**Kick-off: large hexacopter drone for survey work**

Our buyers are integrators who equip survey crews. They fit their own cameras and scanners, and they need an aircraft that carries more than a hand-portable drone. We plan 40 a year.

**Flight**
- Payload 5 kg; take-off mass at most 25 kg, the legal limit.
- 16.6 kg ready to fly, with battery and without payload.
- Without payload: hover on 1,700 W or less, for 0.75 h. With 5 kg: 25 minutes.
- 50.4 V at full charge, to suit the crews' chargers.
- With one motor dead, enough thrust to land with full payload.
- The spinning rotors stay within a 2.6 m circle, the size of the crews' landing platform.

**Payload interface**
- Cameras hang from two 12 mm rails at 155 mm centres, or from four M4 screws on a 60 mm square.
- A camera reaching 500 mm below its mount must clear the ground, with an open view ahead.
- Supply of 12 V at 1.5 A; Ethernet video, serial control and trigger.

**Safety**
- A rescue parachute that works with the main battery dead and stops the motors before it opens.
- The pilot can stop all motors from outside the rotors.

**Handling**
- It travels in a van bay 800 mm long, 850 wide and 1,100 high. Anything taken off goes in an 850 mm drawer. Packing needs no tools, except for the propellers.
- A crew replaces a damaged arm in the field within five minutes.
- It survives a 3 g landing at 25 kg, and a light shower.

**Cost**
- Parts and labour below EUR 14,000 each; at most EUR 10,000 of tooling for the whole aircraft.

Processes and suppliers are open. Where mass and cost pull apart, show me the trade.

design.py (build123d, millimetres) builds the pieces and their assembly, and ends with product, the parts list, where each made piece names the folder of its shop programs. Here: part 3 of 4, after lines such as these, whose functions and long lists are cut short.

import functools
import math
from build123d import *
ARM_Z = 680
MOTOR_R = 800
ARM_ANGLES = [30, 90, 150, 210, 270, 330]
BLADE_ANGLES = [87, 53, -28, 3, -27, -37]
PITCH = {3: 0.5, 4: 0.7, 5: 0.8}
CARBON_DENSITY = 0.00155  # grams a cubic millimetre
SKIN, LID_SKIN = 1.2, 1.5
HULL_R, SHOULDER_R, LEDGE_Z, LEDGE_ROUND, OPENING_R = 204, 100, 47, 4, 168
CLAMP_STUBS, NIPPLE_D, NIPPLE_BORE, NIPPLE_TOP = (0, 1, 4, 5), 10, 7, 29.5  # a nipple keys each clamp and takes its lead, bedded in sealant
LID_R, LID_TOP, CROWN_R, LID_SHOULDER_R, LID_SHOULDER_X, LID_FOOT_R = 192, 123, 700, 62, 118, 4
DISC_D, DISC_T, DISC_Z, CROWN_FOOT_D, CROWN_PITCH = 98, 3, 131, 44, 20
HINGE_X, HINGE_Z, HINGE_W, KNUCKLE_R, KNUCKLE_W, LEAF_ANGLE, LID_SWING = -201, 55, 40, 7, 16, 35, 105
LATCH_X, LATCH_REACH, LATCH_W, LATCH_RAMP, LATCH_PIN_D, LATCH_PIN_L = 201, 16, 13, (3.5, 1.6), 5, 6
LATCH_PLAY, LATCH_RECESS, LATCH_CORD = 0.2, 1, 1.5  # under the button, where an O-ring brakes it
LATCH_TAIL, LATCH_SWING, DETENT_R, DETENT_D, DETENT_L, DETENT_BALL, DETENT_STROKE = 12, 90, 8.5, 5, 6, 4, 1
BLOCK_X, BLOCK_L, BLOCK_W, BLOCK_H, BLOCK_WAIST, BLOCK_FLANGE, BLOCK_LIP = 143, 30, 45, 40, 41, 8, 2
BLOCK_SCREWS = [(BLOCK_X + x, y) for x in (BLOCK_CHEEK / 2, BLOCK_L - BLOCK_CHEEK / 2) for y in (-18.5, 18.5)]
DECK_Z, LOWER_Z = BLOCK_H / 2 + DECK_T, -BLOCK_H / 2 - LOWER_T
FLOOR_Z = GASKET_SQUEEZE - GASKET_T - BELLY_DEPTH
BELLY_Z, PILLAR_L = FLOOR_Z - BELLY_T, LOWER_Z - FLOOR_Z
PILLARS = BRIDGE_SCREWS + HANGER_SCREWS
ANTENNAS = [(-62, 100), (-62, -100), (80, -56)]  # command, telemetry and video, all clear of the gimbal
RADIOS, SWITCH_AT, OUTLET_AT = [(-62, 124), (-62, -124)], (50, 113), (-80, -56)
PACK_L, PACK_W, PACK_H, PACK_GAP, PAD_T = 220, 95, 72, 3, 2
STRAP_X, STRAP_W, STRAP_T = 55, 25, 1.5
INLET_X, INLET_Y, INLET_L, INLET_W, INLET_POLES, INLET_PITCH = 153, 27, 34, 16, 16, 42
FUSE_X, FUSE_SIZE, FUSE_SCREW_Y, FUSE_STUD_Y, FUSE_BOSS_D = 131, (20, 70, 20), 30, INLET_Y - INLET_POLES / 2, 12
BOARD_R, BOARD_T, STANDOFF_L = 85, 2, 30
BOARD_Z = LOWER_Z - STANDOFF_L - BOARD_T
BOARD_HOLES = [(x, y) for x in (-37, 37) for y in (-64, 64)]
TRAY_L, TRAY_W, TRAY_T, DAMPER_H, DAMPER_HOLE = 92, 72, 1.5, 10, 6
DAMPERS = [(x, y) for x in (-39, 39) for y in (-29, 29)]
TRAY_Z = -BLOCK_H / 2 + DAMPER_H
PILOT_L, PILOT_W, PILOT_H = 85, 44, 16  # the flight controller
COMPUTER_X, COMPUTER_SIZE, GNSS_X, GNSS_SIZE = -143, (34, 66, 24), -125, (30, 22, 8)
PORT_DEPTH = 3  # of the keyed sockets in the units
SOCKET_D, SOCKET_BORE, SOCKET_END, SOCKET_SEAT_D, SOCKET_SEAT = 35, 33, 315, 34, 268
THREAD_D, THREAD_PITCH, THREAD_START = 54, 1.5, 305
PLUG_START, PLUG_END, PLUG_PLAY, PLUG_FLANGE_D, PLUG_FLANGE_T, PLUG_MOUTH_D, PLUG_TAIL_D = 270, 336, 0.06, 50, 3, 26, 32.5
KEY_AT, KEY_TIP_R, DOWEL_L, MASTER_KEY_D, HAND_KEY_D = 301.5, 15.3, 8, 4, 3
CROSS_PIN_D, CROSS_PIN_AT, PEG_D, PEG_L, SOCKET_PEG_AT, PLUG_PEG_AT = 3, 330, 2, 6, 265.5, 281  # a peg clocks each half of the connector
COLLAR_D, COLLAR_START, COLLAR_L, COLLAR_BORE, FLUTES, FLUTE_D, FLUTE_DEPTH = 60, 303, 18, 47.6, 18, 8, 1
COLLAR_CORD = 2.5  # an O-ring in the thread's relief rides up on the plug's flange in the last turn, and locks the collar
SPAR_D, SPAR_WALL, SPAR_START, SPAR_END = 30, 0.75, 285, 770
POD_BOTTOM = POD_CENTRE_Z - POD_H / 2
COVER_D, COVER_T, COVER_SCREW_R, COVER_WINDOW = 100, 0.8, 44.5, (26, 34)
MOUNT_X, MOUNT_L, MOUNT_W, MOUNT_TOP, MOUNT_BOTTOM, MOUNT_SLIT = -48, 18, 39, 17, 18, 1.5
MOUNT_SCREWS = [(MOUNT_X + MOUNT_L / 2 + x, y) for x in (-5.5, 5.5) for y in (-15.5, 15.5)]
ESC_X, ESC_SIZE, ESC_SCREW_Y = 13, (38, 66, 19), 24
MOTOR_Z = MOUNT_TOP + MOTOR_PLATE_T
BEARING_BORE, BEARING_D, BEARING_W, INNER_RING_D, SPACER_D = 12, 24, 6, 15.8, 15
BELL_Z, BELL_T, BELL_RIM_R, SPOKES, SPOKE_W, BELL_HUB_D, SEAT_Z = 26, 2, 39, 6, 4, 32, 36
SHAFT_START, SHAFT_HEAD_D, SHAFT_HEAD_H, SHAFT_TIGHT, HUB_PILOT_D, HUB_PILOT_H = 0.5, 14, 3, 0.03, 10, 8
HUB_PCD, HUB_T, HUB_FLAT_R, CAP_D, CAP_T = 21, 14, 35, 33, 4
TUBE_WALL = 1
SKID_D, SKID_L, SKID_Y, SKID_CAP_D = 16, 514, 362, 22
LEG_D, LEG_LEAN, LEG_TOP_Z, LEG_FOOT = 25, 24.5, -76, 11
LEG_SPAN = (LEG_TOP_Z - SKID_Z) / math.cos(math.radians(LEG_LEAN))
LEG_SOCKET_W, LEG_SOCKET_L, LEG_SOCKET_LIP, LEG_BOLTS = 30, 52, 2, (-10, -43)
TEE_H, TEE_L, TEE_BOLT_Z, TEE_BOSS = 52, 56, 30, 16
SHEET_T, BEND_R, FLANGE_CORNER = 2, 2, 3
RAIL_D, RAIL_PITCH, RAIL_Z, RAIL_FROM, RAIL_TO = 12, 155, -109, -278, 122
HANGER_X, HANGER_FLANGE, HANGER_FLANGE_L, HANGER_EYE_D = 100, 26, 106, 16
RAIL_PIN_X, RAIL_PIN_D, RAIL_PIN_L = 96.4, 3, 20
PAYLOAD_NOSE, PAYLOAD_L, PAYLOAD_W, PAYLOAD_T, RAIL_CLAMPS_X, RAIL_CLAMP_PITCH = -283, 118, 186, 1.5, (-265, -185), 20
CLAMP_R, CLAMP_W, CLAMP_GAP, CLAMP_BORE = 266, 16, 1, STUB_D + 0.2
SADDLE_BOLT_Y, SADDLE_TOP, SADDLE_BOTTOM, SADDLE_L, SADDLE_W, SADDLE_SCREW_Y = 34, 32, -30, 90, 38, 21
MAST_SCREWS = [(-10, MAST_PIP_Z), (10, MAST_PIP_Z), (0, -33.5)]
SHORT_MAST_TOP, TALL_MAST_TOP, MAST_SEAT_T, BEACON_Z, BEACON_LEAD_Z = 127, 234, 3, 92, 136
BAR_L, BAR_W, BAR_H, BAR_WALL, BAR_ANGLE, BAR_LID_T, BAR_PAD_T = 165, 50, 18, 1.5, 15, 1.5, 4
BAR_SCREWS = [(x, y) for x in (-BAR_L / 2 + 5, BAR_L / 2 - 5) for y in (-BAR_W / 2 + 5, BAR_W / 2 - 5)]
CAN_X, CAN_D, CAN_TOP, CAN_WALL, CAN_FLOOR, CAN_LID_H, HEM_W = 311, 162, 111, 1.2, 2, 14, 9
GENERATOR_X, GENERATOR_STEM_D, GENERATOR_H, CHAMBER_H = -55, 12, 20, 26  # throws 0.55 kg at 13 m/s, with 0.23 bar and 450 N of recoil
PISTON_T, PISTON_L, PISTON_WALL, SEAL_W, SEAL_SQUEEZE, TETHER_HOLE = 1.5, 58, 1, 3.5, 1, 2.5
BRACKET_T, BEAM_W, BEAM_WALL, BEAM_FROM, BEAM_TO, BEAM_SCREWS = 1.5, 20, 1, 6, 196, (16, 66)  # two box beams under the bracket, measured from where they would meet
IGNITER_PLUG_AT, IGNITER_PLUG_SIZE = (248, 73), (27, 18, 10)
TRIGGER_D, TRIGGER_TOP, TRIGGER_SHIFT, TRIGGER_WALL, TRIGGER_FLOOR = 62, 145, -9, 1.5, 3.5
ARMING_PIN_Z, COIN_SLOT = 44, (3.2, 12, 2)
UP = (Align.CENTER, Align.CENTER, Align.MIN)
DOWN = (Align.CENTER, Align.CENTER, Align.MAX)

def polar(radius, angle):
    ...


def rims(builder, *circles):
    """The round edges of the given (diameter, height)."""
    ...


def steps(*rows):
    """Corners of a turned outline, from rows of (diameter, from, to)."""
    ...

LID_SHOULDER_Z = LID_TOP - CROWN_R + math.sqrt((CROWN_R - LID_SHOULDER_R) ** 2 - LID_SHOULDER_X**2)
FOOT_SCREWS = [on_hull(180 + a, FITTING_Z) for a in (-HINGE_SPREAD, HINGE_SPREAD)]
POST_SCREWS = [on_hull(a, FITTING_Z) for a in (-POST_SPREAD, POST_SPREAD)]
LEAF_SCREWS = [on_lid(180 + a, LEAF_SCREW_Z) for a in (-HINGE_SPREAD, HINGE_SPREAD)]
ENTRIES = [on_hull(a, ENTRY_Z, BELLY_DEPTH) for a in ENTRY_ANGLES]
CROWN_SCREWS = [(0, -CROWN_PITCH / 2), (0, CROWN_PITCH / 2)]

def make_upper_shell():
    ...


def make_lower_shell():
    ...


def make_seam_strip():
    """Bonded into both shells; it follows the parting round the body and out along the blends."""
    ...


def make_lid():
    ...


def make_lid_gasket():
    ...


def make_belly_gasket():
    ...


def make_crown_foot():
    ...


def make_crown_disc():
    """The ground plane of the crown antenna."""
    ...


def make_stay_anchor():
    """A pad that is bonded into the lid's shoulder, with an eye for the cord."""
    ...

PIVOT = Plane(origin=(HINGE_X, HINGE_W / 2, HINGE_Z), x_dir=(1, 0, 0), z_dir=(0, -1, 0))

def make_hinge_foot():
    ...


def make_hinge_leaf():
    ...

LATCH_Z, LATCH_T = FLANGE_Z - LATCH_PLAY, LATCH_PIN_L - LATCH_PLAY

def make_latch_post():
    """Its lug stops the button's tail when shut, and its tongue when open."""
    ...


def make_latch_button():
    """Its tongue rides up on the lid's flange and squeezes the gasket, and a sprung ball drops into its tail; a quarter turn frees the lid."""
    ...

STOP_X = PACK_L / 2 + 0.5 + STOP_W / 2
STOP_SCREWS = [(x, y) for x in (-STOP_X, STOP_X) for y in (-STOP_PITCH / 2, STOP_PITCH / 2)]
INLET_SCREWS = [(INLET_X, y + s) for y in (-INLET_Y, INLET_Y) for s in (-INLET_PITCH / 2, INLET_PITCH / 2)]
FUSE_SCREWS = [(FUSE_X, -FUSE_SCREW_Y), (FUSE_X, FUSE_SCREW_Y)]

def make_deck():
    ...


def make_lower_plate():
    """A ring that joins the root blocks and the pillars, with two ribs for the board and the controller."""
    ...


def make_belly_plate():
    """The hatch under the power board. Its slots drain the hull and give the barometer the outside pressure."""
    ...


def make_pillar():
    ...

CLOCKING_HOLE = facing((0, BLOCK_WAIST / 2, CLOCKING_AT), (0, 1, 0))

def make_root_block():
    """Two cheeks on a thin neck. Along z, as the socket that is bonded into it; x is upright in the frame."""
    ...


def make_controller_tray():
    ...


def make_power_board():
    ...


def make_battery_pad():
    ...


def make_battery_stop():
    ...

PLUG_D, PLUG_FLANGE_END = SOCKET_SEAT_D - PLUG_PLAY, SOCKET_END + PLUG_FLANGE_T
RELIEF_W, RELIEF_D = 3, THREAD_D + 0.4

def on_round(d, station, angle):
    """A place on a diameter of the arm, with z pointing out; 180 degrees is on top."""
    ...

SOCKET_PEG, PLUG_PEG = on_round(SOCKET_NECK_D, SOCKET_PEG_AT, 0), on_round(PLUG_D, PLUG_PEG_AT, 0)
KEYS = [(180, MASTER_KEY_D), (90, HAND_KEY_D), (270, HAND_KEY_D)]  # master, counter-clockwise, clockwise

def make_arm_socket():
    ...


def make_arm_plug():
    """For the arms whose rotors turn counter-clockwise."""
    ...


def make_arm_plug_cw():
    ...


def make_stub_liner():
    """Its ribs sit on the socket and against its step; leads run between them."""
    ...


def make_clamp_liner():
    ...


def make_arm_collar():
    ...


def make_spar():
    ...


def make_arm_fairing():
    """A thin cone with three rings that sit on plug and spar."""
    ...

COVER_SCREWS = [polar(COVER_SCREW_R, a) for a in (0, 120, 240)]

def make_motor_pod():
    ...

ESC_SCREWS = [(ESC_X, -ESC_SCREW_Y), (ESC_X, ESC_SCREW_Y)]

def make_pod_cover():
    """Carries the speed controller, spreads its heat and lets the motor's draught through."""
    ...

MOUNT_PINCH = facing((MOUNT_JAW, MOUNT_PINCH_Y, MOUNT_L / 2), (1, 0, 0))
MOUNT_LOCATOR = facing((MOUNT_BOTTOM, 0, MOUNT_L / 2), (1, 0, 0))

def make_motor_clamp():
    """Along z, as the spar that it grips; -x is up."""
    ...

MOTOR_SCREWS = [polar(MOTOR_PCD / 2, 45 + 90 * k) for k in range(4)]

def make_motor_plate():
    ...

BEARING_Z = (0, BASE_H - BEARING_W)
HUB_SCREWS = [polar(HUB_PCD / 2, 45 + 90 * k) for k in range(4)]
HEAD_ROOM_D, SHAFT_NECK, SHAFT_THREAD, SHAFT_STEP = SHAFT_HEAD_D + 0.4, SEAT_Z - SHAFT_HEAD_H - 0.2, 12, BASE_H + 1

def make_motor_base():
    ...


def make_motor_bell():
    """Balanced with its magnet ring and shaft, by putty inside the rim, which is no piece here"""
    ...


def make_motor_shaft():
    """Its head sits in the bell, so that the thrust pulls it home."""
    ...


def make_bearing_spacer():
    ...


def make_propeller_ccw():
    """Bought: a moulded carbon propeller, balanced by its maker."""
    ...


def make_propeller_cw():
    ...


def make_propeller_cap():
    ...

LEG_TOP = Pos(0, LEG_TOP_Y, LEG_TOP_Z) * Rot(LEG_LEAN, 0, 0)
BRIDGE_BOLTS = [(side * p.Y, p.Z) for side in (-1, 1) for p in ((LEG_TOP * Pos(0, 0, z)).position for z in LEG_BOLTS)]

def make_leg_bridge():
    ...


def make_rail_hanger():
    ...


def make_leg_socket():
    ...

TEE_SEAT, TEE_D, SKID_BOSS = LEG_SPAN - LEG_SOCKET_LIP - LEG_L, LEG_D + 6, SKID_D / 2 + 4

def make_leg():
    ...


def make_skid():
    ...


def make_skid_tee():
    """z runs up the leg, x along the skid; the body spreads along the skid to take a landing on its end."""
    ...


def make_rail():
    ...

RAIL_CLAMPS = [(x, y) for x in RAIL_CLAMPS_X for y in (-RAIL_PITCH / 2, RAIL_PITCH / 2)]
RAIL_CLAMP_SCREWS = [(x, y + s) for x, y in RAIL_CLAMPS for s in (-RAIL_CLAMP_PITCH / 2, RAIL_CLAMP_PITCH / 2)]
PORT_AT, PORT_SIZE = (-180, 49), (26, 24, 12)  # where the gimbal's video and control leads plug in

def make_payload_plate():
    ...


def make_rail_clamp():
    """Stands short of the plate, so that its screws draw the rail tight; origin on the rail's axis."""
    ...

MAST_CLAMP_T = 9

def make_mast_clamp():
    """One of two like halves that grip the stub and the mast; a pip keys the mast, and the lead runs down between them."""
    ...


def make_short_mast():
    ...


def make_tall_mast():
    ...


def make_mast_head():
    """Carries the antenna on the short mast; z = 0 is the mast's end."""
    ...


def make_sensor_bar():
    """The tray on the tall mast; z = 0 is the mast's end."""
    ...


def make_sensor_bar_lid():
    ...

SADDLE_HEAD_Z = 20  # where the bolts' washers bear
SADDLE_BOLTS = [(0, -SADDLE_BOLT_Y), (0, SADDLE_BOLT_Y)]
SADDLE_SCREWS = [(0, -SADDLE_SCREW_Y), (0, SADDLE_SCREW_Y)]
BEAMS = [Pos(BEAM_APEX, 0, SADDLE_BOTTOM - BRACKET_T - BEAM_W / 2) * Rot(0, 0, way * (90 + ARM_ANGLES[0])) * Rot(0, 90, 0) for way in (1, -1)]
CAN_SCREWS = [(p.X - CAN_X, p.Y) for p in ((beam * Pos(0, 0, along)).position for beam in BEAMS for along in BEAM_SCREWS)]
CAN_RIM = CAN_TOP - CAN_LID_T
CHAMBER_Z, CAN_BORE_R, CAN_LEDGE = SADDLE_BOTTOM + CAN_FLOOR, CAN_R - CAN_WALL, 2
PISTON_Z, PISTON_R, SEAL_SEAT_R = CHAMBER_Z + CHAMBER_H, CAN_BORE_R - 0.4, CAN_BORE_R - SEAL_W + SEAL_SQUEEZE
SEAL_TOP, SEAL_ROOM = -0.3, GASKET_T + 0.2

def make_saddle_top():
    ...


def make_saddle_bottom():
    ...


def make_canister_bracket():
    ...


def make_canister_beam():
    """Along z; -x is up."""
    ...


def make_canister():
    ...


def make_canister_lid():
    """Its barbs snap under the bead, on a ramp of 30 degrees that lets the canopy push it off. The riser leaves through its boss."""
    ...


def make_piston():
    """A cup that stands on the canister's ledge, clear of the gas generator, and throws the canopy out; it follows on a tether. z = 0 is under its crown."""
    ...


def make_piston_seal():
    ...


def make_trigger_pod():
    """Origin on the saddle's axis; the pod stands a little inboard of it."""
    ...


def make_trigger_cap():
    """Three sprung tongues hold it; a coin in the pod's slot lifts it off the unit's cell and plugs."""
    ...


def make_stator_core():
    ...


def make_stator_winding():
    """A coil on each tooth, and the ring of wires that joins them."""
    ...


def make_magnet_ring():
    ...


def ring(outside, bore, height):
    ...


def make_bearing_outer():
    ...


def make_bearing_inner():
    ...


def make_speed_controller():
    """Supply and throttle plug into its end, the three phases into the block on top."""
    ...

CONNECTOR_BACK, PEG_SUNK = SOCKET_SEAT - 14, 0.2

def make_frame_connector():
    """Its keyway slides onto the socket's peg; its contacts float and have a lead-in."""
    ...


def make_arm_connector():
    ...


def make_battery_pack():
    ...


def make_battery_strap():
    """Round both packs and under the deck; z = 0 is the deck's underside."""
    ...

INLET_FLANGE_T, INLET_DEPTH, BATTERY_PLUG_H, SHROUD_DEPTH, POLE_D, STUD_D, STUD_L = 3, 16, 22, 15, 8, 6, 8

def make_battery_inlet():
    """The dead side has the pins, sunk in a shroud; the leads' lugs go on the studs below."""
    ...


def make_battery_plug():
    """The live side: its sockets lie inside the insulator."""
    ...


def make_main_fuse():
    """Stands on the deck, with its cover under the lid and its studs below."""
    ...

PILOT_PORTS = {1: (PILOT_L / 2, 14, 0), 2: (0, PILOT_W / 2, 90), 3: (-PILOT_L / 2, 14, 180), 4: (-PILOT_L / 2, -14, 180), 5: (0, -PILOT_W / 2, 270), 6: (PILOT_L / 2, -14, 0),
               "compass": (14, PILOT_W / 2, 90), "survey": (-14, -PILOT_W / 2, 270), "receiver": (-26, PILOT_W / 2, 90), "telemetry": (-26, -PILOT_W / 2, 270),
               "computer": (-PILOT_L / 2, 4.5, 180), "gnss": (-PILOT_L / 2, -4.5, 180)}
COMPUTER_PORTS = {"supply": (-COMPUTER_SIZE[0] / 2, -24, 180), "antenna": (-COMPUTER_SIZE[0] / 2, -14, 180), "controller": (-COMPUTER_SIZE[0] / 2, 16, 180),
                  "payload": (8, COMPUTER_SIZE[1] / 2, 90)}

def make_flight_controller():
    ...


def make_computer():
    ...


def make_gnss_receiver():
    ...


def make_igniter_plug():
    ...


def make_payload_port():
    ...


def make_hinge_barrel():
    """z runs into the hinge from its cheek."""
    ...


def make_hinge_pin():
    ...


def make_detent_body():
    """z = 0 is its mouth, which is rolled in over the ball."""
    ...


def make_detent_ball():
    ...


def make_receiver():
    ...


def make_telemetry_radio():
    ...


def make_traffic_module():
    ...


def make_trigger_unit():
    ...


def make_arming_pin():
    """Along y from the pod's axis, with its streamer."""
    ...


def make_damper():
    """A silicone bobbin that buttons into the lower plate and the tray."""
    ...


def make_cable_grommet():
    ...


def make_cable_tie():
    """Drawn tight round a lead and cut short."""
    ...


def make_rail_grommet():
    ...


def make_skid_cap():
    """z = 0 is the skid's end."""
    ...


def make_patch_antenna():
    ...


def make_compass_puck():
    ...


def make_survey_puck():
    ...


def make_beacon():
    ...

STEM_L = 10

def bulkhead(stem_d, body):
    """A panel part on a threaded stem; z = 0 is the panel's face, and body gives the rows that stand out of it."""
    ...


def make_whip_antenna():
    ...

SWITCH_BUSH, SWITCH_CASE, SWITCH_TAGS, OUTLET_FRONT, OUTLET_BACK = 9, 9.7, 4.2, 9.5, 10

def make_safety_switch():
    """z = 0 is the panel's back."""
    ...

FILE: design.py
def make_payload_outlet():
    """z = 0 is the panel's back."""
    with BuildPart() as outlet:
        with BuildSketch(Plane.XZ):
            Polygon((0, -6.5), *steps((12, -6.5, -2), (15, -2, 0), (12, 0, OUTLET_FRONT), (9.6, OUTLET_FRONT, 1)), (0, 1), align=None)
        revolve(axis=Axis.Z)
        with Locations((0, 0, -OUTLET_BACK)):
            with PolarLocations(2.7, 4):
                Cylinder(0.5, OUTLET_BACK + OUTLET_FRONT - 2, align=UP)
    return outlet.part


def make_gas_generator():
    return bulkhead(GENERATOR_STEM_D, [(24, 0, GENERATOR_H)])


def make_canopy():
    with BuildPart() as pack:
        Cylinder(PISTON_R - PISTON_WALL - 0.3, CAN_RIM - PISTON_Z - PISTON_T, align=UP)
        fillet(pack.edges().filter_by(GeomType.CIRCLE), 8)
    return pack.part


def make_bridle_link():
    with BuildPart() as link:
        with BuildLine() as path:
            FilletPolyline((-23, -7), (23, -7), (23, 7), (-23, 7), radius=6.5, close=True)
        with BuildSketch(Plane(path.wire() @ 0, z_dir=path.wire() % 0)):
            Circle(2)
        sweep()
        with Locations((0, 7, 0)):
            Cylinder(3.5, 14, rotation=(0, 90, 0))
    return link.part


# ---------------------------------------------------------------- standard fasteners

HEADS = {"ISO4762": {3: (5.5, 3, 2.5), 4: (7, 4, 3), 5: (8.5, 5, 4)}, "ISO7380": {3: (5.7, 1.65, 2), 4: (7.6, 2.2, 2.5), 5: (9.5, 2.75, 3)}, "TAPPING": {2.9: (5.5, 2.4, 2)}}  # across, high, key
WASHERS = {3: (7, 3.2, 0.5), 4: (9, 4.3, 0.8), 5: (10, 5.3, 1)}  # outside, bore, thickness
NUTS = {3: (5.5, 2.4, 4), 4: (7, 3.2, 5), 5: (8, 4.7, 6.2)}  # across flats, height of the hexagon and over all


def make_screw(standard, d, length):
    across, high, key = HEADS[standard][d]
    with BuildPart() as screw:
        if standard == "ISO4762":
            Cylinder(across / 2, high, align=UP)
            chamfer(rims(screw, (across, high)), 0.1 * d)
        else:
            with BuildSketch(Plane.XZ):
                with BuildLine():
                    Polyline((0.65 * key, high), (0, high), (0, 0), (across / 2, 0), (across / 2, 0.15 * high))
                    RadiusArc((across / 2, 0.15 * high), (0.65 * key, high), -0.6 * across)
                make_face()
            revolve(axis=Axis.Z)
        Cylinder(d / 2, length, align=DOWN)
        with BuildSketch(Plane.XY.offset(high)):
            RegularPolygon(key / 2, 6, major_radius=False)
        extrude(amount=-0.55 * high, mode=Mode.SUBTRACT)
    return screw.part


def make_lock_nut(d):
    flats, hexagon, high = NUTS[d]
    with BuildPart() as nut:
        with BuildSketch():
            RegularPolygon(flats / 2, 6, major_radius=False)
        extrude(amount=hexagon)
        Cylinder(0.47 * flats, high, align=UP)
        Cylinder(d / 2, high, align=UP, mode=Mode.SUBTRACT)
    return nut.part


def make_pin(d, length):
    with BuildPart() as pin:
        Cylinder(d / 2, length, align=UP)
        chamfer(pin.edges().filter_by(GeomType.CIRCLE), 0.1 * d)
    return pin.part


def make_thin_nut(d, flats, high):
    with BuildPart() as nut:
        with BuildSketch():
            RegularPolygon(flats / 2, 6, major_radius=False)
            Circle(d / 2, mode=Mode.SUBTRACT)
        extrude(amount=high)
    return nut.part


def make_insert():
    with BuildPart() as insert:
        Cylinder(2.5, 8, align=DOWN)
        Cylinder(2, 8, align=DOWN, mode=Mode.SUBTRACT)
    return insert.part


def make_o_ring(bore, cord):
    with BuildPart() as o_ring:
        Torus((bore + cord) / 2, cord / 2)
    return o_ring.part


def make_shoulder_screw():
    """z = 0 is the foot of the shoulder."""
    with BuildPart() as screw:
        Cylinder(2, 8, align=DOWN)
        Cylinder(LATCH_PIN_D / 2, LATCH_PIN_L, align=UP)
        with Locations((0, 0, LATCH_PIN_L)):
            Cylinder(4.5, 4, align=UP)
        with BuildSketch(Plane.XY.offset(LATCH_PIN_L + 4)):
            RegularPolygon(1.25, 6, major_radius=False)
        extrude(amount=-2, mode=Mode.SUBTRACT)
    return screw.part


# ---------------------------------------------------------------- places

BODY = Pos(0, 0, ARM_Z)
FLIP, ALONG = Rot(180, 0, 0), Rot(0, 90, 0)
ARMS = [BODY * Rot(0, 0, a) for a in ARM_ANGLES]
AXES = [arm * ALONG for arm in ARMS]
PODS = [arm * Pos(MOTOR_R, 0, 0) for arm in ARMS]
CLAMPS = [arm * Pos(MOTOR_R + MOUNT_X, 0, 0) * ALONG for arm in ARMS]
BLOCKS = [arm * Pos(BLOCK_X, 0, 0) * ALONG for arm in ARMS]

MOTORS = [pod * Pos(0, 0, MOTOR_Z) for pod in PODS]
ROTORS = [motor * Rot(0, 0, blade - a) for motor, blade, a in zip(MOTORS, BLADE_ANGLES, ARM_ANGLES)]
SIDES = [BODY, BODY * Rot(0, 0, 180)]
LEGS = [side * LEG_TOP for side in SIDES]
TEES = [leg * Pos(0, 0, -LEG_SPAN) for leg in LEGS]
MASTS = [ARMS[k] * Pos(CLAMP_R, 0, 0) for k in (1, 4)]
SADDLES = [ARMS[k] * Pos(CLAMP_R, 0, 0) for k in (0, 5)]
BAR = MASTS[1] * Pos(0, 0, TALL_MAST_TOP) * Rot(0, 0, BAR_ANGLE)
CAN = BODY * Pos(CAN_X, 0, 0)
TRIGGER = SADDLES[0] * Pos(TRIGGER_SHIFT, 0, 0)
LATCH = BODY * Pos(LATCH_X, 0, LATCH_Z)
HINGE, DETENT = BODY * Location(PIVOT), LATCH * Pos(DETENT_R, 0, 0)
IGNITER_PLUG = BODY * Pos(*IGNITER_PLUG_AT, SADDLE_BOTTOM) * Rot(0, 0, ARM_ANGLES[0])
ANCHORS = [BODY * Rot(0, 0, a) for a in (90, 270)]
TIES = [p * Pos(0, 0, -SKIN - 3.3) for p in ENTRIES]
PACK_Z, PAYLOAD_Z, COVER_Z = DECK_Z + PAD_T, RAIL_Z + RAIL_D / 2, POD_BOTTOM - COVER_T
LINK_AT, LINK_L = (75, -32), 46
ON_SKIN = 0.05  # a flat head on the hollow side of a skin bears at its rim


def at(points, z, turn=Location()):
    return [BODY * Pos(x, y, z) * turn for x, y in points]


def lid_height(x, y):
    r = math.hypot(x, y)
    if r < LID_SHOULDER_X * CROWN_R / (CROWN_R - LID_SHOULDER_R):
        return LID_TOP - CROWN_R + math.sqrt(CROWN_R**2 - r * r)
    return LID_SHOULDER_Z + math.sqrt(LID_SHOULDER_R**2 - (r - LID_SHOULDER_X) ** 2)


def over_lid(x, y, lift=2.6):
    """A point that lies just clear of the lid."""
    rate = (lid_height(math.hypot(x, y) + 0.1, 0) - lid_height(x, y)) / 0.1
    return (x, y, lid_height(x, y) + lift * math.hypot(1, rate))


LINK = BODY * Location(Plane(origin=over_lid(*LINK_AT, 4), z_dir=(*LINK_AT, CROWN_R), x_dir=Vector(*LINK_AT, CROWN_R).cross(Vector(1, -0.3, 0))))

if __name__ == "__main__":
    block, socket, plug, collar, spar, fairing = make_root_block(), make_arm_socket(), make_arm_plug(), make_arm_collar(), make_spar(), make_arm_fairing()
    pod, cover, clamp, motor_plate, controller = make_motor_pod(), make_pod_cover(), make_motor_clamp(), make_motor_plate(), make_speed_controller()
    base, bell, shaft, spacer, cap = make_motor_base(), make_motor_bell(), make_motor_shaft(), make_bearing_spacer(), make_propeller_cap()
    core, winding, magnets, outer_ring, inner_ring = make_stator_core(), make_stator_winding(), make_magnet_ring(), make_bearing_outer(), make_bearing_inner()
    ccw, cw, frame_connector, arm_connector = make_propeller_ccw(), make_propeller_cw(), make_frame_connector(), make_arm_connector()
    pillar, stop, pack, strap, inlet, battery_plug = make_pillar(), make_battery_stop(), make_battery_pack(), make_battery_strap(), make_battery_inlet(), make_battery_plug()
    bridge, leg_socket, leg, tee, skid, skid_cap = make_leg_bridge(), make_leg_socket(), make_leg(), make_skid_tee(), make_skid(), make_skid_cap()
    hanger, rail, rail_clamp, rail_grommet, cable_grommet = make_rail_hanger(), make_rail(), make_rail_clamp(), make_rail_grommet(), make_cable_grommet()
    mast_clamp, saddle_top, saddle_bottom, damper, whip = make_mast_clamp(), make_saddle_top(), make_saddle_bottom(), make_damper(), make_whip_antenna()
    button = {size: make_screw("ISO7380", *size) for size in [(3, 6), (3, 10), (3, 12), (4, 8), (4, 10), (4, 12), (5, 10)]}
    cap_screw = {size: make_screw("ISO4762", *size) for size in [(3, 16), (3, 25), (3, 30), (4, 40), (4, 60), (5, 45)]}
    tapping, nut, washer = make_screw("TAPPING", 2.9, 9.5), {d: make_lock_nut(d) for d in NUTS}, {d: ring(*size) for d, size in WASHERS.items()}
    small_nut, large_nut, outlet_nut = make_thin_nut(6, 10, 3), make_thin_nut(12, 18, 6), make_thin_nut(12, 14, 2)
    anchor, tie, collar_ring, rail_pin = make_stay_anchor(), make_cable_tie(), make_o_ring(PLUG_FLANGE_D, COLLAR_CORD), make_pin(RAIL_PIN_D, RAIL_PIN_L)
    master_key, peg, plug_cw, beam = make_pin(MASTER_KEY_D, DOWEL_L), make_pin(PEG_D, PEG_L), make_arm_plug_cw(), make_canister_beam()
    stub_liner, clamp_liner, seam_strip = make_stub_liner(), make_clamp_liner(), make_seam_strip()
    dowel, cross_pin, standoff, thrust_washer = make_pin(HAND_KEY_D, DOWEL_L), make_pin(CROSS_PIN_D, 32), ring(6, 3, STANDOFF_L), ring(15, 5.3, 1)
    TO_X, TO_MINUS_X, TO_Y, TO_MINUS_Y = ALONG, Rot(0, -90, 0), Rot(-90, 0, 0), Rot(90, 0, 0)
    OVER = {d: Pos(0, 0, size[2]) for d, size in WASHERS.items()}

    # Where washers lie, under heads and under nuts
    crown_heads, canister_heads = at(CROWN_SCREWS, LID_TOP - LID_SKIN - 0.1, FLIP), [CAN * Pos(x, y, CHAMBER_Z) for x, y in CAN_SCREWS]
    saddle_heads = [p * Pos(x, y, SADDLE_HEAD_Z) for p in SADDLES for x, y in SADDLE_BOLTS]
    leg_heads, leg_nuts = ([BODY * Pos(side * (LEG_SOCKET_W / 2 + SHEET_T), -y, z) * turn for y, z in BRIDGE_BOLTS] for side, turn in ((1, TO_X), (-1, TO_MINUS_X)))
    tee_heads, tee_nuts = ([p * Pos(0, side * TEE_BOSS, TEE_BOLT_Z) * turn for p in TEES] for side, turn in ((1, TO_Y), (-1, TO_MINUS_Y)))
    skid_heads, skid_nuts = ([p * Pos(0, side * SKID_BOSS, 0) * turn for p in TEES] for side, turn in ((1, TO_Y), (-1, TO_MINUS_Y)))
    mast_heads, mast_nuts = ([p * Pos(x, side * MAST_CLAMP_T, z) * turn for p in MASTS for x, z in MAST_SCREWS] for side, turn in ((1, TO_Y), (-1, TO_MINUS_Y)))

    assembly = Compound(children=[
        BODY * make_upper_shell(),  # Upper shell-1
        BODY * make_lower_shell(),  # Lower shell-1
        *[p * Rot(0, 0, ARM_ANGLES[0]) * seam_strip for p in ARMS],  # Seam strip
        BODY * make_lid(),  # Lid-1
        BODY * Pos(0, 0, LEDGE_Z) * make_lid_gasket(),  # Lid gasket-1
        BODY * make_crown_foot(),  # Crown foot-1
        BODY * Pos(0, 0, DISC_Z) * make_crown_disc(),  # Crown disc-1
        BODY * Pos(0, 0, DISC_Z + DISC_T) * make_patch_antenna(),  # Patch antenna-1
        *[p * washer[3] for p in crown_heads],  # Crown washer
        *[p * OVER[3] * button[3, 12] for p in crown_heads],  # Crown screw
        *[p * anchor for p in ANCHORS],  # Stay anchor
        BODY * make_hinge_foot(),  # Hinge foot-1
        BODY * make_hinge_leaf(),  # Hinge leaf-1
        HINGE * make_hinge_barrel(),  # Hinge barrel-1
        HINGE * make_hinge_pin(),  # Hinge pin-1
        *[BODY * p * Pos(0, 0, -skin - ON_SKIN) * FLIP * tapping for skin, places in ((SKIN, FOOT_SCREWS + POST_SCREWS), (LID_SKIN, LEAF_SCREWS)) for p in places],  # Fitting screw
        BODY * make_latch_post(),  # Latch post-1
        LATCH * make_insert(),  # Latch insert-1
        LATCH * Pos(0, 0, LATCH_PLAY) * make_latch_button(),  # Latch button-1
        LATCH * Pos(0, 0, (LATCH_PLAY + LATCH_RECESS) / 2) * make_o_ring(LATCH_PIN_D, LATCH_CORD),  # Friction ring-1
        LATCH * make_shoulder_screw(),  # Latch screw-1
        DETENT * make_detent_body(),  # Detent body-1
        DETENT * make_detent_ball(),  # Detent ball-1
        *[BODY * p * cable_grommet for p in ENTRIES],  # Cable grommet
        *[BODY * p * tie for p in TIES],  # Cable tie

        BODY * Pos(0, 0, BLOCK_H / 2) * make_deck(),  # Deck-1
        BODY * Pos(0, 0, LOWER_Z) * make_lower_plate(),  # Lower plate-1
        BODY * Pos(0, 0, BELLY_Z) * make_belly_plate(),  # Belly plate-1
        BODY * Pos(0, 0, FLOOR_Z) * make_belly_gasket(),  # Belly gasket-1
        *[p * block for p in BLOCKS],  # Root block
        *[p * Pos(x, y, DECK_Z) * button[4, 8] for p in ARMS for x, y in BLOCK_SCREWS],  # Deck screw
        *[p * Pos(x, y, LOWER_Z) * FLIP * button[4, 8] for p in ARMS for x, y in BLOCK_SCREWS],  # Lower plate screw
        *[p * CLOCKING_HOLE * button[3, 6] for p in BLOCKS],  # Clocking screw
        *[p * pillar for p in at(PILLARS, FLOOR_Z)],  # Pillar
        *[p * button[4, 10] for p in at(PILLARS, -BLOCK_H / 2)],  # Pillar screw
        *[p * button[4, 10] for p in at(PILLARS, BELLY_Z - SHEET_T, FLIP)],  # Belly screw

        BODY * Pos(0, 0, BOARD_Z) * make_power_board(),  # Power board-1
        *[p * standoff for p in at(BOARD_HOLES, BOARD_Z + BOARD_T)],  # Board spacer
        *[p * button[3, 10] for p in at(BOARD_HOLES, -BLOCK_H / 2) + at(BOARD_HOLES, BOARD_Z, FLIP)],  # Board screw
        *[p * damper for p in at(DAMPERS, -BLOCK_H / 2)],  # Damper
        BODY * Pos(0, 0, TRAY_Z) * make_controller_tray(),  # Controller tray-1
        BODY * Pos(0, 0, TRAY_Z + TRAY_T) * make_flight_controller(),  # Flight controller-1
        BODY * Pos(*RADIOS[0], DECK_Z) * make_receiver(),  # Receiver-1
        BODY * Pos(*RADIOS[1], DECK_Z) * make_telemetry_radio(),  # Telemetry radio-1
        BODY * Pos(COMPUTER_X, 0, DECK_Z) * make_computer(),  # Computer-1
        BODY * Pos(GNSS_X, 0, BLOCK_H / 2) * FLIP * make_gnss_receiver(),  # GNSS receiver-1
        *[p * whip for p in at(ANTENNAS, BELLY_Z, FLIP)],  # Whip antenna
        BODY * Pos(*SWITCH_AT, FLOOR_Z) * FLIP * make_safety_switch(),  # Safety switch-1
        *[p * small_nut for p in at(ANTENNAS, FLOOR_Z) + at([SWITCH_AT], BELLY_Z, FLIP)],  # Panel nut
        BODY * Pos(*OUTLET_AT, FLOOR_Z) * FLIP * make_payload_outlet(),  # Payload outlet-1
        BODY * Pos(*OUTLET_AT, BELLY_Z) * FLIP * outlet_nut,  # Outlet nut-1

        BODY * Pos(0, 0, DECK_Z) * make_battery_pad(),  # Battery pad-1
        *[p * Pos(0, (PACK_W + PACK_GAP) / 2, PACK_Z) * pack for p in SIDES],  # Battery pack
        *[p * Pos(STRAP_X, 0, BLOCK_H / 2) * strap for p in SIDES],  # Battery strap
        *[p * Pos(STOP_X, 0, DECK_Z) * stop for p in SIDES],  # Battery stop
        *[p * tapping for p in at(STOP_SCREWS, BLOCK_H / 2, FLIP)],  # Stop screw
        *[BODY * Pos(INLET_X, y, DECK_Z) * inlet for y in (-INLET_Y, INLET_Y)],  # Battery inlet
        *[BODY * Pos(INLET_X, y, DECK_Z + INLET_FLANGE_T) * battery_plug for y in (-INLET_Y, INLET_Y)],  # Battery plug
        *[p * button[3, 10] for p in at(INLET_SCREWS, DECK_Z + INLET_FLANGE_T)],  # Inlet screw
        *[p * nut[3] for p in at(INLET_SCREWS, BLOCK_H / 2, FLIP)],  # Inlet nut
        BODY * Pos(FUSE_X, 0, DECK_Z) * make_main_fuse(),  # Main fuse-1
        *[p * button[3, 6] for p in at(FUSE_SCREWS, BLOCK_H / 2, FLIP)],  # Fuse screw

        *[p * socket for p in AXES],  # Arm socket
        *[p * clamp_liner for k, p in enumerate(AXES) if k in CLAMP_STUBS],  # Clamp liner
        *[p * stub_liner for k, p in enumerate(AXES) if k not in CLAMP_STUBS],  # Stub liner
        *[p * on_round(2 * KEY_TIP_R, KEY_AT, KEYS[0][0]) * master_key for p in AXES],  # Master key
        *[p * on_round(2 * KEY_TIP_R, KEY_AT, KEYS[1 + k % 2][0]) * dowel for k, p in enumerate(AXES)],  # Dowel
        *[p * SOCKET_PEG * Pos(0, 0, -PEG_SUNK) * FLIP * peg for p in AXES],  # Socket peg
        *[p * PLUG_PEG * Pos(0, 0, -PEG_SUNK) * FLIP * peg for p in AXES],  # Plug peg
        *[p * frame_connector for p in AXES],  # Frame connector
        *[p * arm_connector for p in AXES],  # Arm connector
        *[p * plug for p in AXES[0::2]],  # Arm plug
        *[p * plug_cw for p in AXES[1::2]],  # Arm plug CW
        *[p * Pos(0, -16, CROSS_PIN_AT) * TO_Y * cross_pin for p in AXES],  # Cross pin
        *[p * collar for p in AXES],  # Arm collar
        *[p * Pos(0, 0, PLUG_FLANGE_END - RELIEF_W / 2) * collar_ring for p in AXES],  # Collar ring
        *[p * spar for p in AXES],  # Spar
        *[p * fairing for p in AXES],  # Arm fairing
        *[p * pod for p in PODS],  # Motor pod
        *[p * clamp for p in CLAMPS],  # Motor clamp
        *[p * MOUNT_PINCH * cap_screw[3, 16] for p in CLAMPS],  # Pinch screw
        *[p * MOUNT_LOCATOR * button[3, 6] for p in CLAMPS],  # Locating screw
        *[p * Pos(0, 0, MOUNT_TOP) * motor_plate for p in PODS],  # Motor plate
        *[p * Pos(x, y, MOTOR_Z) * button[3, 10] for p in PODS for x, y in MOUNT_SCREWS],  # Mount screw
        *[p * Pos(x, y, MOUNT_TOP) * FLIP * button[4, 10] for p in PODS for x, y in MOTOR_SCREWS],  # Motor screw
        *[p * Pos(0, 0, COVER_Z) * cover for p in PODS],  # Pod cover
        *[p * Pos(x, y, COVER_Z) * FLIP * tapping for p in PODS for x, y in COVER_SCREWS],  # Cover screw
        *[p * Pos(ESC_X, 0, POD_BOTTOM) * controller for p in PODS],  # Speed controller
        *[p * Pos(x, y, COVER_Z) * FLIP * button[3, 6] for p in PODS for x, y in ESC_SCREWS],  # Controller screw

        *[p * base for p in MOTORS],  # Motor base
        *[p * core for p in MOTORS],  # Stator core
        *[p * winding for p in MOTORS],  # Stator winding
        *[p * Pos(0, 0, z) * outer_ring for p in MOTORS for z in BEARING_Z],  # Bearing outer ring
        *[p * Pos(0, 0, z) * inner_ring for p in ROTORS for z in BEARING_Z],  # Bearing inner ring
        *[p * Pos(0, 0, BEARING_W) * spacer for p in ROTORS],  # Bearing spacer
        *[p * shaft for p in ROTORS],  # Motor shaft
        *[p * bell for p in ROTORS],  # Motor bell
        *[p * magnets for p in ROTORS],  # Magnet ring
        *[p * Pos(0, 0, -1) * thrust_washer for p in ROTORS],  # Thrust washer
        *[p * Pos(0, 0, -1) * FLIP * button[5, 10] for p in ROTORS],  # Thrust screw
        *[p * Pos(0, 0, SEAT_Z + HUB_T / 2) * ccw for p in ROTORS[0::2]],  # Propeller CCW
        *[p * Pos(0, 0, SEAT_Z + HUB_T / 2) * cw for p in ROTORS[1::2]],  # Propeller CW
        *[p * Pos(0, 0, SEAT_Z + HUB_T) * cap for p in ROTORS],  # Propeller cap
        *[p * Pos(x, y, SEAT_Z + HUB_T + CAP_T) * cap_screw[3, 25] for p in ROTORS for x, y in HUB_SCREWS],  # Propeller screw

        *[p * Pos(LEG_SOCKET_W / 2, 0, BELLY_Z) * bridge for p in SIDES],  # Leg bridge
        *[p * leg_socket for p in LEGS],  # Leg socket
        *[p * leg for p in LEGS],  # Leg
        *[p * washer[5] for p in leg_heads + leg_nuts],  # Leg washer
        *[p * OVER[5] * cap_screw[5, 45] for p in leg_heads],  # Leg bolt
        *[p * OVER[5] * nut[5] for p in leg_nuts],  # Leg nut
        *[p * tee for p in TEES],  # Skid tee
        *[p * washer[4] for p in tee_heads + tee_nuts],  # Tee washer
        *[p * OVER[4] * cap_screw[4, 40] for p in tee_heads],  # Tee bolt
        *[p * OVER[4] * nut[4] for p in tee_nuts],  # Tee nut
        *[p * ALONG * skid for p in TEES],  # Skid
        *[p * washer[3] for p in skid_heads + skid_nuts],  # Skid washer
        *[p * OVER[3] * cap_screw[3, 30] for p in skid_heads],  # Skid screw
        *[p * OVER[3] * nut[3] for p in skid_nuts],  # Skid nut
        *[p * Rot(0, turn, 0) * Pos(0, 0, SKID_L / 2) * skid_cap for p in TEES for turn in (90, -90)],  # Skid cap

        *[p * Pos(HANGER_X, 0, BELLY_Z) * hanger for p in SIDES],  # Rail hanger
        *[p * Pos(HANGER_X + SHEET_T, y, RAIL_Z) * ALONG * rail_grommet for p in SIDES for y in (-RAIL_PITCH / 2, RAIL_PITCH / 2)],  # Rail grommet
        *[BODY * Pos(0, y, RAIL_Z) * ALONG * rail for y in (-RAIL_PITCH / 2, RAIL_PITCH / 2)],  # Rail
        *[BODY * Pos(x, y - RAIL_PIN_L / 2, RAIL_Z) * TO_Y * rail_pin for y in (-RAIL_PITCH / 2, RAIL_PITCH / 2) for x in (-RAIL_PIN_X, RAIL_PIN_X)],  # Rail pin
        BODY * Pos(0, 0, PAYLOAD_Z) * make_payload_plate(),  # Payload plate-1
        BODY * Pos(*PORT_AT, PAYLOAD_Z + PAYLOAD_T) * make_payload_port(),  # Payload port-1
        *[p * rail_clamp for p in at(RAIL_CLAMPS, RAIL_Z)],  # Rail clamp
        *[p * tapping for p in at(RAIL_CLAMP_SCREWS, PAYLOAD_Z + PAYLOAD_T)],  # Rail clamp screw

        *[p * Rot(0, 0, turn) * mast_clamp for p in MASTS for turn in (0, 180)],  # Mast clamp
        *[p * washer[3] for p in mast_heads + mast_nuts],  # Mast washer
        *[p * OVER[3] * cap_screw[3, 25] for p in mast_heads],  # Mast screw
        *[p * OVER[3] * nut[3] for p in mast_nuts],  # Mast nut
        MASTS[0] * make_short_mast(),  # Short mast-1
        MASTS[0] * Pos(0, 0, SHORT_MAST_TOP) * make_mast_head(),  # Mast head-1
        MASTS[0] * Pos(0, 0, SHORT_MAST_TOP + MAST_SEAT_T) * make_compass_puck(),  # Compass puck-1
        MASTS[1] * make_tall_mast(),  # Tall mast-1
        MASTS[1] * Pos(0, 0, BEACON_Z) * make_beacon(),  # Beacon-1
        BAR * make_sensor_bar(),  # Sensor bar-1
        BAR * Pos(40, 0, BAR_WALL) * make_traffic_module(),  # Traffic module-1
        BAR * Pos(0, 0, BAR_H) * make_sensor_bar_lid(),  # Sensor bar lid-1
        *[BAR * Pos(x, y, BAR_H + BAR_LID_T) * tapping for x, y in BAR_SCREWS],  # Bar screw
        BAR * Pos(0, 0, BAR_H + BAR_LID_T) * make_survey_puck(),  # Survey puck-1

        *[p * saddle_top for p in SADDLES],  # Saddle top
        *[p * saddle_bottom for p in SADDLES],  # Saddle bottom
        *[p * washer[4] for p in saddle_heads],  # Saddle washer
        *[p * OVER[4] * cap_screw[4, 60] for p in saddle_heads],  # Saddle bolt
        *[p * Pos(x, y, SADDLE_BOTTOM - BRACKET_T - BEAM_WALL) * FLIP * nut[4] for p in SADDLES for x, y in SADDLE_BOLTS],  # Saddle nut
        BODY * Pos(0, 0, SADDLE_BOTTOM - BRACKET_T) * make_canister_bracket(),  # Canister bracket-1
        *[BODY * p * beam for p in BEAMS],  # Canister beam
        IGNITER_PLUG * make_igniter_plug(),  # Igniter plug-1
        CAN * make_canister(),  # Canister-1
        *[p * washer[4] for p in canister_heads],  # Canister washer
        *[p * OVER[4] * button[4, 12] for p in canister_heads],  # Canister screw
        *[CAN * Pos(x, y, SADDLE_BOTTOM - BRACKET_T - BEAM_WALL) * FLIP * nut[4] for x, y in CAN_SCREWS],  # Canister nut
        CAN * Pos(GENERATOR_X, 0, CHAMBER_Z) * make_gas_generator(),  # Gas generator-1
        CAN * Pos(GENERATOR_X, 0, SADDLE_BOTTOM) * FLIP * large_nut,  # Generator nut-1
        CAN * Pos(0, 0, PISTON_Z) * make_piston(),  # Piston-1
        CAN * Pos(0, 0, PISTON_Z + SEAL_TOP - SEAL_ROOM) * make_piston_seal(),  # Piston seal-1
        CAN * Pos(0, 0, PISTON_Z + PISTON_T) * make_canopy(),  # Canopy-1
        CAN * make_canister_lid(),  # Canister lid-1
        SADDLES[0] * make_trigger_pod(),  # Trigger pod-1
        *[SADDLES[0] * Pos(x, y, SADDLE_TOP + TRIGGER_FLOOR) * tapping for x, y in SADDLE_SCREWS],  # Trigger screw
        TRIGGER * Pos(0, 0, SADDLE_TOP + TRIGGER_FLOOR) * make_trigger_unit(),  # Trigger unit-1
        TRIGGER * make_trigger_cap(),  # Trigger cap-1
        TRIGGER * Pos(0, 0, ARMING_PIN_Z) * make_arming_pin(),  # Arming pin-1
        LINK * make_bridle_link(),  # Bridle link-1
    ])

    def made(name, material, finish, **more):
        return {name: {"folder": name.lower().replace(" ", "_"), "material": material, "finish": finish, **more}}

    def unit(name, sold_as, material, finish, grams, **more):
        return {name: {"bought": sold_as, "material": material, "finish": finish, "grams": grams, **more}}

    def carbon(name, part, d, wall):
        return unit(name, f"roll-wrapped carbon tube {d:g} x {d - 2 * wall:g}, plies at 0 and 45 degrees, lacquered, cut to {part.bounding_box().size.Z:.0f} mm", "carbon fibre", "#222326 paint", round(part.volume * CARBON_DENSITY, 1))

    def standard(size, *names, finish="stainless steel"):
        return {name: {"bought": size, "finish": finish} for name in names}

    def thread(male, d, start, end, pitch=None):
        return {"male": male, "d": d, "pitch": pitch or PITCH[d], "from": list(start), "to": list(end)}

    def each(name, count):
        return [f"{name}-{k + 1}" for k in range(count)]

    def own(name, k, count=1):
        """The copies that belong to arm, leg or mast k."""
        return [f"{name}-{k * count + i + 1}" for i in range(count)]

    def spot(place, x=0, y=0, z=0):
        return [round(v, 2) for v in (place * Pos(x, y, z)).position]

    def way(place, x=0, y=0, z=0):
        return [round(v, 5) for v in ((place * Pos(x, y, z)).position - place.position).normalized()]

    def put(names, come_from=None, travel=40):
        names = [names] if isinstance(names, str) else names
        return {"put": names, "from": list(come_from), "travel": travel} if come_from else {"put": names}

    def group(name, *group_steps):
        return {"group": name, "steps": list(group_steps)}

    def bolted(bolts, kind, count, come_from):
        """Washers and bolts from one side, washers and nuts from the other; count is that of all such bolts."""
        numbers, back = [int(name.split("-")[-1]) for name in bolts], [-v for v in come_from]
        return [put([f"{kind} washer-{n}" for n in numbers], come_from, 20), put(bolts, come_from, 55),
                put([f"{kind} washer-{count + n}" for n in numbers], back, 20), put([f"{kind} nut-{n}" for n in numbers], back, 20)]

    def cable(d, finish, body, place, *points):
        """Through points in the given place; six numbers give a point and its direction, else the cable runs from neighbour to neighbour."""
        run = [Vector(p[:3]) for p in points]
        chords = [(b - a).normalized() for a, b in zip(run, run[1:])]
        ways = [Vector(p[3:]) if len(p) > 3 else chords[max(k - 1, 0)] + chords[min(k, len(chords) - 1)] for k, p in enumerate(points)]
        bodies = body if isinstance(body, list) else [body] * len(points)
        return {"d": d, "finish": finish, "through": [[b, spot(place, *p), way(place, *w)] for b, p, w in zip(bodies, run, ways)]}

    def in_body(place, *point):
        """A cable's point, and its direction if it has one, from the given place into the body's own frame."""
        place = BODY.inverse() * place
        return (*spot(place, *point[:3]), *(way(place, *point[3:]) if point[3:] else ()))

    def at_port(origin, x, y, angle, sense):
        """The floor of a unit's socket, for a lead that leaves it (1) or enters it (-1)."""
        return (*(Vector(origin) + Vector(x, y) - Vector(*polar(PORT_DEPTH, angle))), *polar(sense, angle), 0)

    def at_pilot(name, sense):
        return at_port((0, 0, TRAY_Z + TRAY_T + PILOT_H / 2), *PILOT_PORTS[name], sense)

    def at_computer(name, sense):
        return at_port((COMPUTER_X, 0, DECK_Z + COMPUTER_SIZE[2] / 2), *COMPUTER_PORTS[name], sense)

    AL, HARD_AL, SHEET_AL = "aluminium 6061-T6", "aluminium 7075-T6", "aluminium 5052-H32"
    SHELL, ANODISED, DYED, BLACK, RED = "#2b2c2e paint", "#222326 anodised aluminium", "#28292b plastic", "black rubber", "#e8433c plastic"
    TOP, BELOW = (0, 0, 1), (0, 0, -1)
    STEM = lambda d: [thread(True, d, (0, 0, 0), (0, 0, -STEM_L), 0.75)]
    STATOR = "frameless outrunner motor 8312, wound stator, 36 slots, 110 rpm/V, 50 V, 42 A"
    COUPLING = "blind-mate connector with a keyway and floating contacts, 2 x 60 A and a coaxial one for the throttle"
    PROPELLER = "carbon propeller 29 x 9.5 inch, balanced, bore 10, 4 x M3 on 21"
    BATTERY_CONNECTOR = "anti-spark battery connector 200 A, 300 A peak, 2 poles, keyed"
    TORQUE_HINGE, PLUNGER = "torque hinge insert 10 x 11, 1 N m, with a flatted 6 mm shaft", "ball plunger 5 x 6, smooth body, stainless steel, 4.5 to 9 N"
    SPRING_PIN = "slotted spring pin ISO 8752 3 x {}, heavy duty"
    # Every screw in a metal thread is set with threadlocker; this and the sealant are no pieces here
    pieces = {
        **made("Upper shell", "ABS", SHELL), **made("Lower shell", "ABS", SHELL), **made("Lid", "ABS", SHELL), **made("Seam strip", "ABS", "black plastic"),
        **made("Lid gasket", "foam", "black foam"), **made("Belly gasket", "foam", "black foam"), **made("Battery pad", "foam", "black foam"), **made("Piston seal", "foam", "black foam"),
        **made("Crown disc", SHEET_AL, "#a9b0b8 anodised aluminium"),
        **made("Arm fairing", "PA12", SHELL), **made("Motor pod", "PA12", SHELL),
        **made("Motor shaft", "stainless steel 420", "stainless steel", threads=[thread(False, 5, (0, 0, SHAFT_START), (0, 0, SHAFT_START + SHAFT_THREAD))]),
        **made("Power board", "FR4", "green"),
        **made("Arm socket", AL, ANODISED, threads=[thread(True, THREAD_D, (0, 0, THREAD_START), (0, 0, SOCKET_END), THREAD_PITCH)]),
        **made("Arm collar", AL, ANODISED, threads=[thread(False, THREAD_D, (0, 0, COLLAR_START), (0, 0, SOCKET_END), THREAD_PITCH)]),
        **made("Bearing spacer", HARD_AL, "aluminium"),
        **{k: v for name in ("Deck", "Lower plate", "Motor plate", "Tall mast", "Canister bracket") for k, v in made(name, HARD_AL, ANODISED).items()},
        **made("Leg bridge", SHEET_AL, ANODISED), **made("Rail hanger", SHEET_AL, ANODISED),
        **{k: v for name in ("Belly plate", "Controller tray", "Pillar", "Root block", "Arm plug", "Arm plug CW", "Motor clamp", "Pod cover", "Motor base",
                             "Motor bell", "Propeller cap", "Leg socket", "Payload plate", "Short mast", "Canister beam") for k, v in made(name, AL, ANODISED).items()},
        **{k: v for name in ("Crown foot", "Stay anchor", "Hinge foot", "Hinge leaf", "Latch post", "Latch button", "Battery stop", "Skid tee", "Rail clamp", "Mast clamp", "Mast head", "Sensor bar",
                             "Sensor bar lid", "Saddle top", "Saddle bottom", "Canister", "Canister lid", "Piston", "Trigger pod", "Trigger cap",
                             "Stub liner", "Clamp liner") for k, v in made(name, "PA12", DYED).items()},
        # The stock tubes get their cross holes at assembly, with a diamond drill; these are sealed with resin, and the lacquer keeps the carbon off the aluminium
        **carbon("Spar", spar, SPAR_D, SPAR_WALL), **carbon("Leg", leg, LEG_D, TUBE_WALL), **carbon("Skid", skid, SKID_D, TUBE_WALL), **carbon("Rail", rail, RAIL_D, TUBE_WALL),
        **unit("Propeller CCW", PROPELLER + ", counter-clockwise", "carbon fibre", "#3a3b3c paint", 100), **unit("Propeller CW", PROPELLER + ", clockwise", "carbon fibre", "#3a3b3c paint", 100),
        **unit("Stator core", STATOR, "steel", "dark grey paint", 116), **unit("Stator winding", STATOR, "copper", "copper", 58),
        **unit("Magnet ring", "frameless outrunner motor 8312, rotor ring with 42 magnets", "steel", "blackened steel", 95),
        **standard("BEARING 6901", "Bearing outer ring", "Bearing inner ring", finish="steel"),
        **unit("Speed controller", "brushless speed controller 12S, 60 A, 80 A peak, opto input, potted, with keyed sockets", "aluminium", ANODISED, 74,
               threads=[thread(False, 3, (0, y, 0), (0, y, 7)) for y in (-ESC_SCREW_Y, ESC_SCREW_Y)]),
        **unit("Frame connector", COUPLING + ", socket", "PA6", "#d8a820 plastic", 14), **unit("Arm connector", COUPLING + ", plug", "PA6", "#d8a820 plastic", 12),
        **unit("Battery pack", "lithium polymer battery pack 6S, 22.2 V, 32 Ah, with protection and thermistor", "lithium polymer", "#33476b plastic", 3500),
        **unit("Battery strap", "hook-and-loop strap 25 x 600", "fabric", "black fabric", 12, flexible=True),
        **unit("Battery inlet", BATTERY_CONNECTOR + ", panel inlet with shrouded pins", "PA6", "#d8a820 plastic", 30),
        **unit("Battery plug", BATTERY_CONNECTOR + ", cable plug with sunk sockets", "PA6", "#d8a820 plastic", 28),
        **unit("Main fuse", "bolt-down cube fuse 250 A 58 V in a covered panel holder", "PA6", "black plastic", 52, threads=[thread(False, 3, (0, y, 0), (0, y, 6)) for y in (-FUSE_SCREW_Y, FUSE_SCREW_Y)]),
        **unit("Flight controller", "flight controller 5 V 3 W, with gyroscopes, accelerometers, barometer and buzzer", "aluminium", "#d96a1e plastic", 60),
        **unit("Computer", "companion computer with video link, 12 V 8 W, metal case", "aluminium", "aluminium", 70),
        **unit("Receiver", "command receiver 2.4 GHz, 5 V, with a switched output", "ABS", "black plastic", 15), **unit("Telemetry radio", "telemetry radio 433 MHz, 5 V", "ABS", "black plastic", 22),
        **unit("GNSS receiver", "GNSS receiver module 5 V, with a socket for an active antenna", "ABS", "black plastic", 10),
        **unit("Payload port", "junction box with locking sockets for Ethernet video, serial control and trigger", "ABS", "black plastic", 14),
        **unit("Igniter plug", "in-line igniter connector with a shorting bar", "PA6", "grey plastic", 6),
        **unit("Whip antenna", "whip antenna with bulkhead socket", "ABS", "black plastic", 12, threads=STEM(6)),
        **unit("Safety switch", "toggle switch M6, on-off, SPST, locking lever, 3 A 250 V", "brass", "chrome", 4, threads=[thread(True, 6, (0, 0, 0), (0, 0, SWITCH_BUSH), 0.75)]),
        **unit("Payload outlet", "GX aviation connector, 12 mm panel socket, 4 pins, 125 V, 5 A", "zinc", "chrome", 6.2, threads=[thread(True, 12, (0, 0, 0), (0, 0, OUTLET_FRONT), 1)]),
        **unit("Outlet nut", "panel nut M12 x 1, 14 across flats", "brass", "chrome", 1, threads=[thread(False, 12, (0, 0, 0), (0, 0, 2), 1)]),
        **unit("Patch antenna", "GNSS patch antenna 36 x 36, active", "ABS", "#4a4c4e plastic", 35),
        **unit("Compass puck", "GNSS receiver with compass, 66 mm, 5 V", "ABS", DYED, 38), **unit("Survey puck", "RTK GNSS receiver with compass, 78 mm, 5 V", "ABS", DYED, 52),
        **unit("Beacon", "anti-collision strobe 5 V 1 W for a 12 mm mast", "PC", "white plastic", 30), **unit("Traffic module", "traffic transceiver module 868 MHz, 5 V", "ABS", "grey plastic", 18),
        **unit("Canopy", "rescue parachute canopy 10 m2, packed in its sleeve", "fabric", "#e8862a fabric", 420),
        **unit("Gas generator", "parachute cool-gas generator cartridge, side ports, electric igniter", "steel", "zinc steel", 45, threads=STEM(12)),
        **unit("Trigger unit", "parachute trigger unit with inertial sensors, radio trigger and backup cell with protection", "ABS", "grey plastic", 55),
        **unit("Arming pin", "arming pin with streamer", "steel", "#e0302a plastic", 4), **unit("Bridle link", "quick link 4 mm", "stainless steel 316", "stainless steel", 12),
        **unit("Damper", "silicone vibration damper 11 x 10, push-in", "silicone", "#3a78c8 rubber", 1),
        **unit("Skid cap", "rubber end cap for a 16 mm tube", "rubber", BLACK, 6),
        **unit("Cable grommet", "rubber grommet for a 5 mm hole, 5 x 3, 1.2 mm panel", "rubber", BLACK, 0.2, flexible=True),
        **unit("Cable tie", "cable tie 2.5 x 100, cut short", "PA6", "black plastic", 0.1),
        **unit("Rail grommet", "rubber grommet for a 16 mm hole, 16 x 12, 2 mm panel", "rubber", BLACK, 1.3, flexible=True),
        **unit("Board spacer", "aluminium round spacer M3 x 30, threaded, outside 6", "aluminium", "aluminium", 1.8, threads=[thread(False, 3, (0, 0, 0), (0, 0, STANDOFF_L))]),
        **unit("Latch screw", "shoulder screw 5 x 6, M4, 12.9", "steel", "blackened steel", 3.5, threads=[thread(True, 4, (0, 0, 0), (0, 0, -8))]),
        **unit("Cross pin", SPRING_PIN.format(32), "spring steel", "blackened steel", 1.1),
        **unit("Hinge barrel", TORQUE_HINGE, "steel", "zinc steel", 4.7), **unit("Hinge pin", TORQUE_HINGE, "steel", "zinc steel", 6.6),
        **unit("Detent body", PLUNGER, "stainless steel 304", "stainless steel", 0.4), **unit("Detent ball", PLUNGER, "hardened steel", "stainless steel", 0.26),
        **unit("Rail pin", SPRING_PIN.format(RAIL_PIN_L), "spring steel", "blackened steel", 0.7),
        **unit("Thrust washer", "large or penny washer ISO7093 M5, 15 x 1, zinc steel", "steel", "zinc steel", 1.2),
        **standard("INSERT M4x8", "Latch insert", finish="brass"), **standard("ORING 5x1.5", "Friction ring", finish=BLACK), **standard("ORING 50x2.5", "Collar ring", finish=BLACK),
        **standard("ISO2338 4x8", "Master key"), **standard("ISO2338 3x8", "Dowel"), **standard("ISO2338 2x6", "Socket peg", "Plug peg"),
        **standard("ISO7089 M3", "Crown washer", "Skid washer", "Mast washer"), **standard("ISO7089 M4", "Tee washer", "Saddle washer", "Canister washer"), **standard("ISO7089 M5", "Leg washer"),
        **standard("TAPPING 2.9x9.5", "Fitting screw", "Stop screw", "Cover screw", "Rail clamp screw", "Trigger screw"), **standard("TAPPING 2.9x9.5", "Bar screw", finish="blackened steel"),
        **standard("ISO7380 M3x6", "Clocking screw", "Locating screw", "Controller screw", "Fuse screw"),
        **standard("ISO7380 M3x10", "Inlet screw", "Board screw", "Mount screw"), **standard("ISO7380 M3x12", "Crown screw"),
        **standard("ISO7380 M4x8", "Deck screw", "Lower plate screw"), **standard("ISO7380 M4x10", "Pillar screw", "Belly screw", "Motor screw"),
        **standard("ISO7380 M4x12", "Canister screw"), **standard("ISO7380 M5x10", "Thrust screw"),
        **standard("ISO4762 M3x16", "Pinch screw"), **standard("ISO4762 M3x25", "Propeller screw", "Mast screw"), **standard("ISO4762 M3x30", "Skid screw"),
        **standard("ISO4762 M4x40", "Tee bolt"), **standard("ISO4762 M4x60", "Saddle bolt"), **standard("ISO4762 M5x45", "Leg bolt"),
        **standard("ISO10511 M3", "Inlet nut", "Skid nut", "Mast nut"), **standard("ISO10511 M4", "Tee nut", "Saddle nut", "Canister nut"), **standard("ISO7040 M5", "Leg nut"),
        **standard("ISO4035 M6x0.75", "Panel nut"), **standard("ISO4035 M12x0.75", "Generator nut"),
    }

    bodies = {"frame": ["Upper shell-1"], "latch": ["Latch button-1"], "detent": ["Detent ball-1"],
              "lid": ["Lid-1", "Crown foot-1", "Crown disc-1", "Patch antenna-1", "Hinge leaf-1", "Hinge pin-1", "Bridle link-1", *each("Crown screw", 2), *each("Crown washer", 2), *each("Stay anchor", 2),
                      *own("Fitting screw", 2, 2)]}
    joints = [{"name": "latch", "type": "hinge", "on": "frame", "moves": "latch", "at": spot(LATCH), "axis": [0, 0, 1], "range": [0, LATCH_SWING], "holds_by": ["Friction ring-1", "Latch button-1"]},
              {"name": "detent", "type": "slide", "on": "frame", "moves": "detent", "at": spot(DETENT), "axis": [0, 0, -1], "range": [0, DETENT_STROKE]},
              {"name": "lid", "type": "hinge", "on": "frame", "moves": "lid", "at": spot(BODY, HINGE_X, 0, HINGE_Z), "axis": [0, -1, 0], "range": [0, LID_SWING], "after": {"latch": LATCH_SWING},
               "holds_by": ["Hinge barrel-1", "Hinge pin-1"]}]
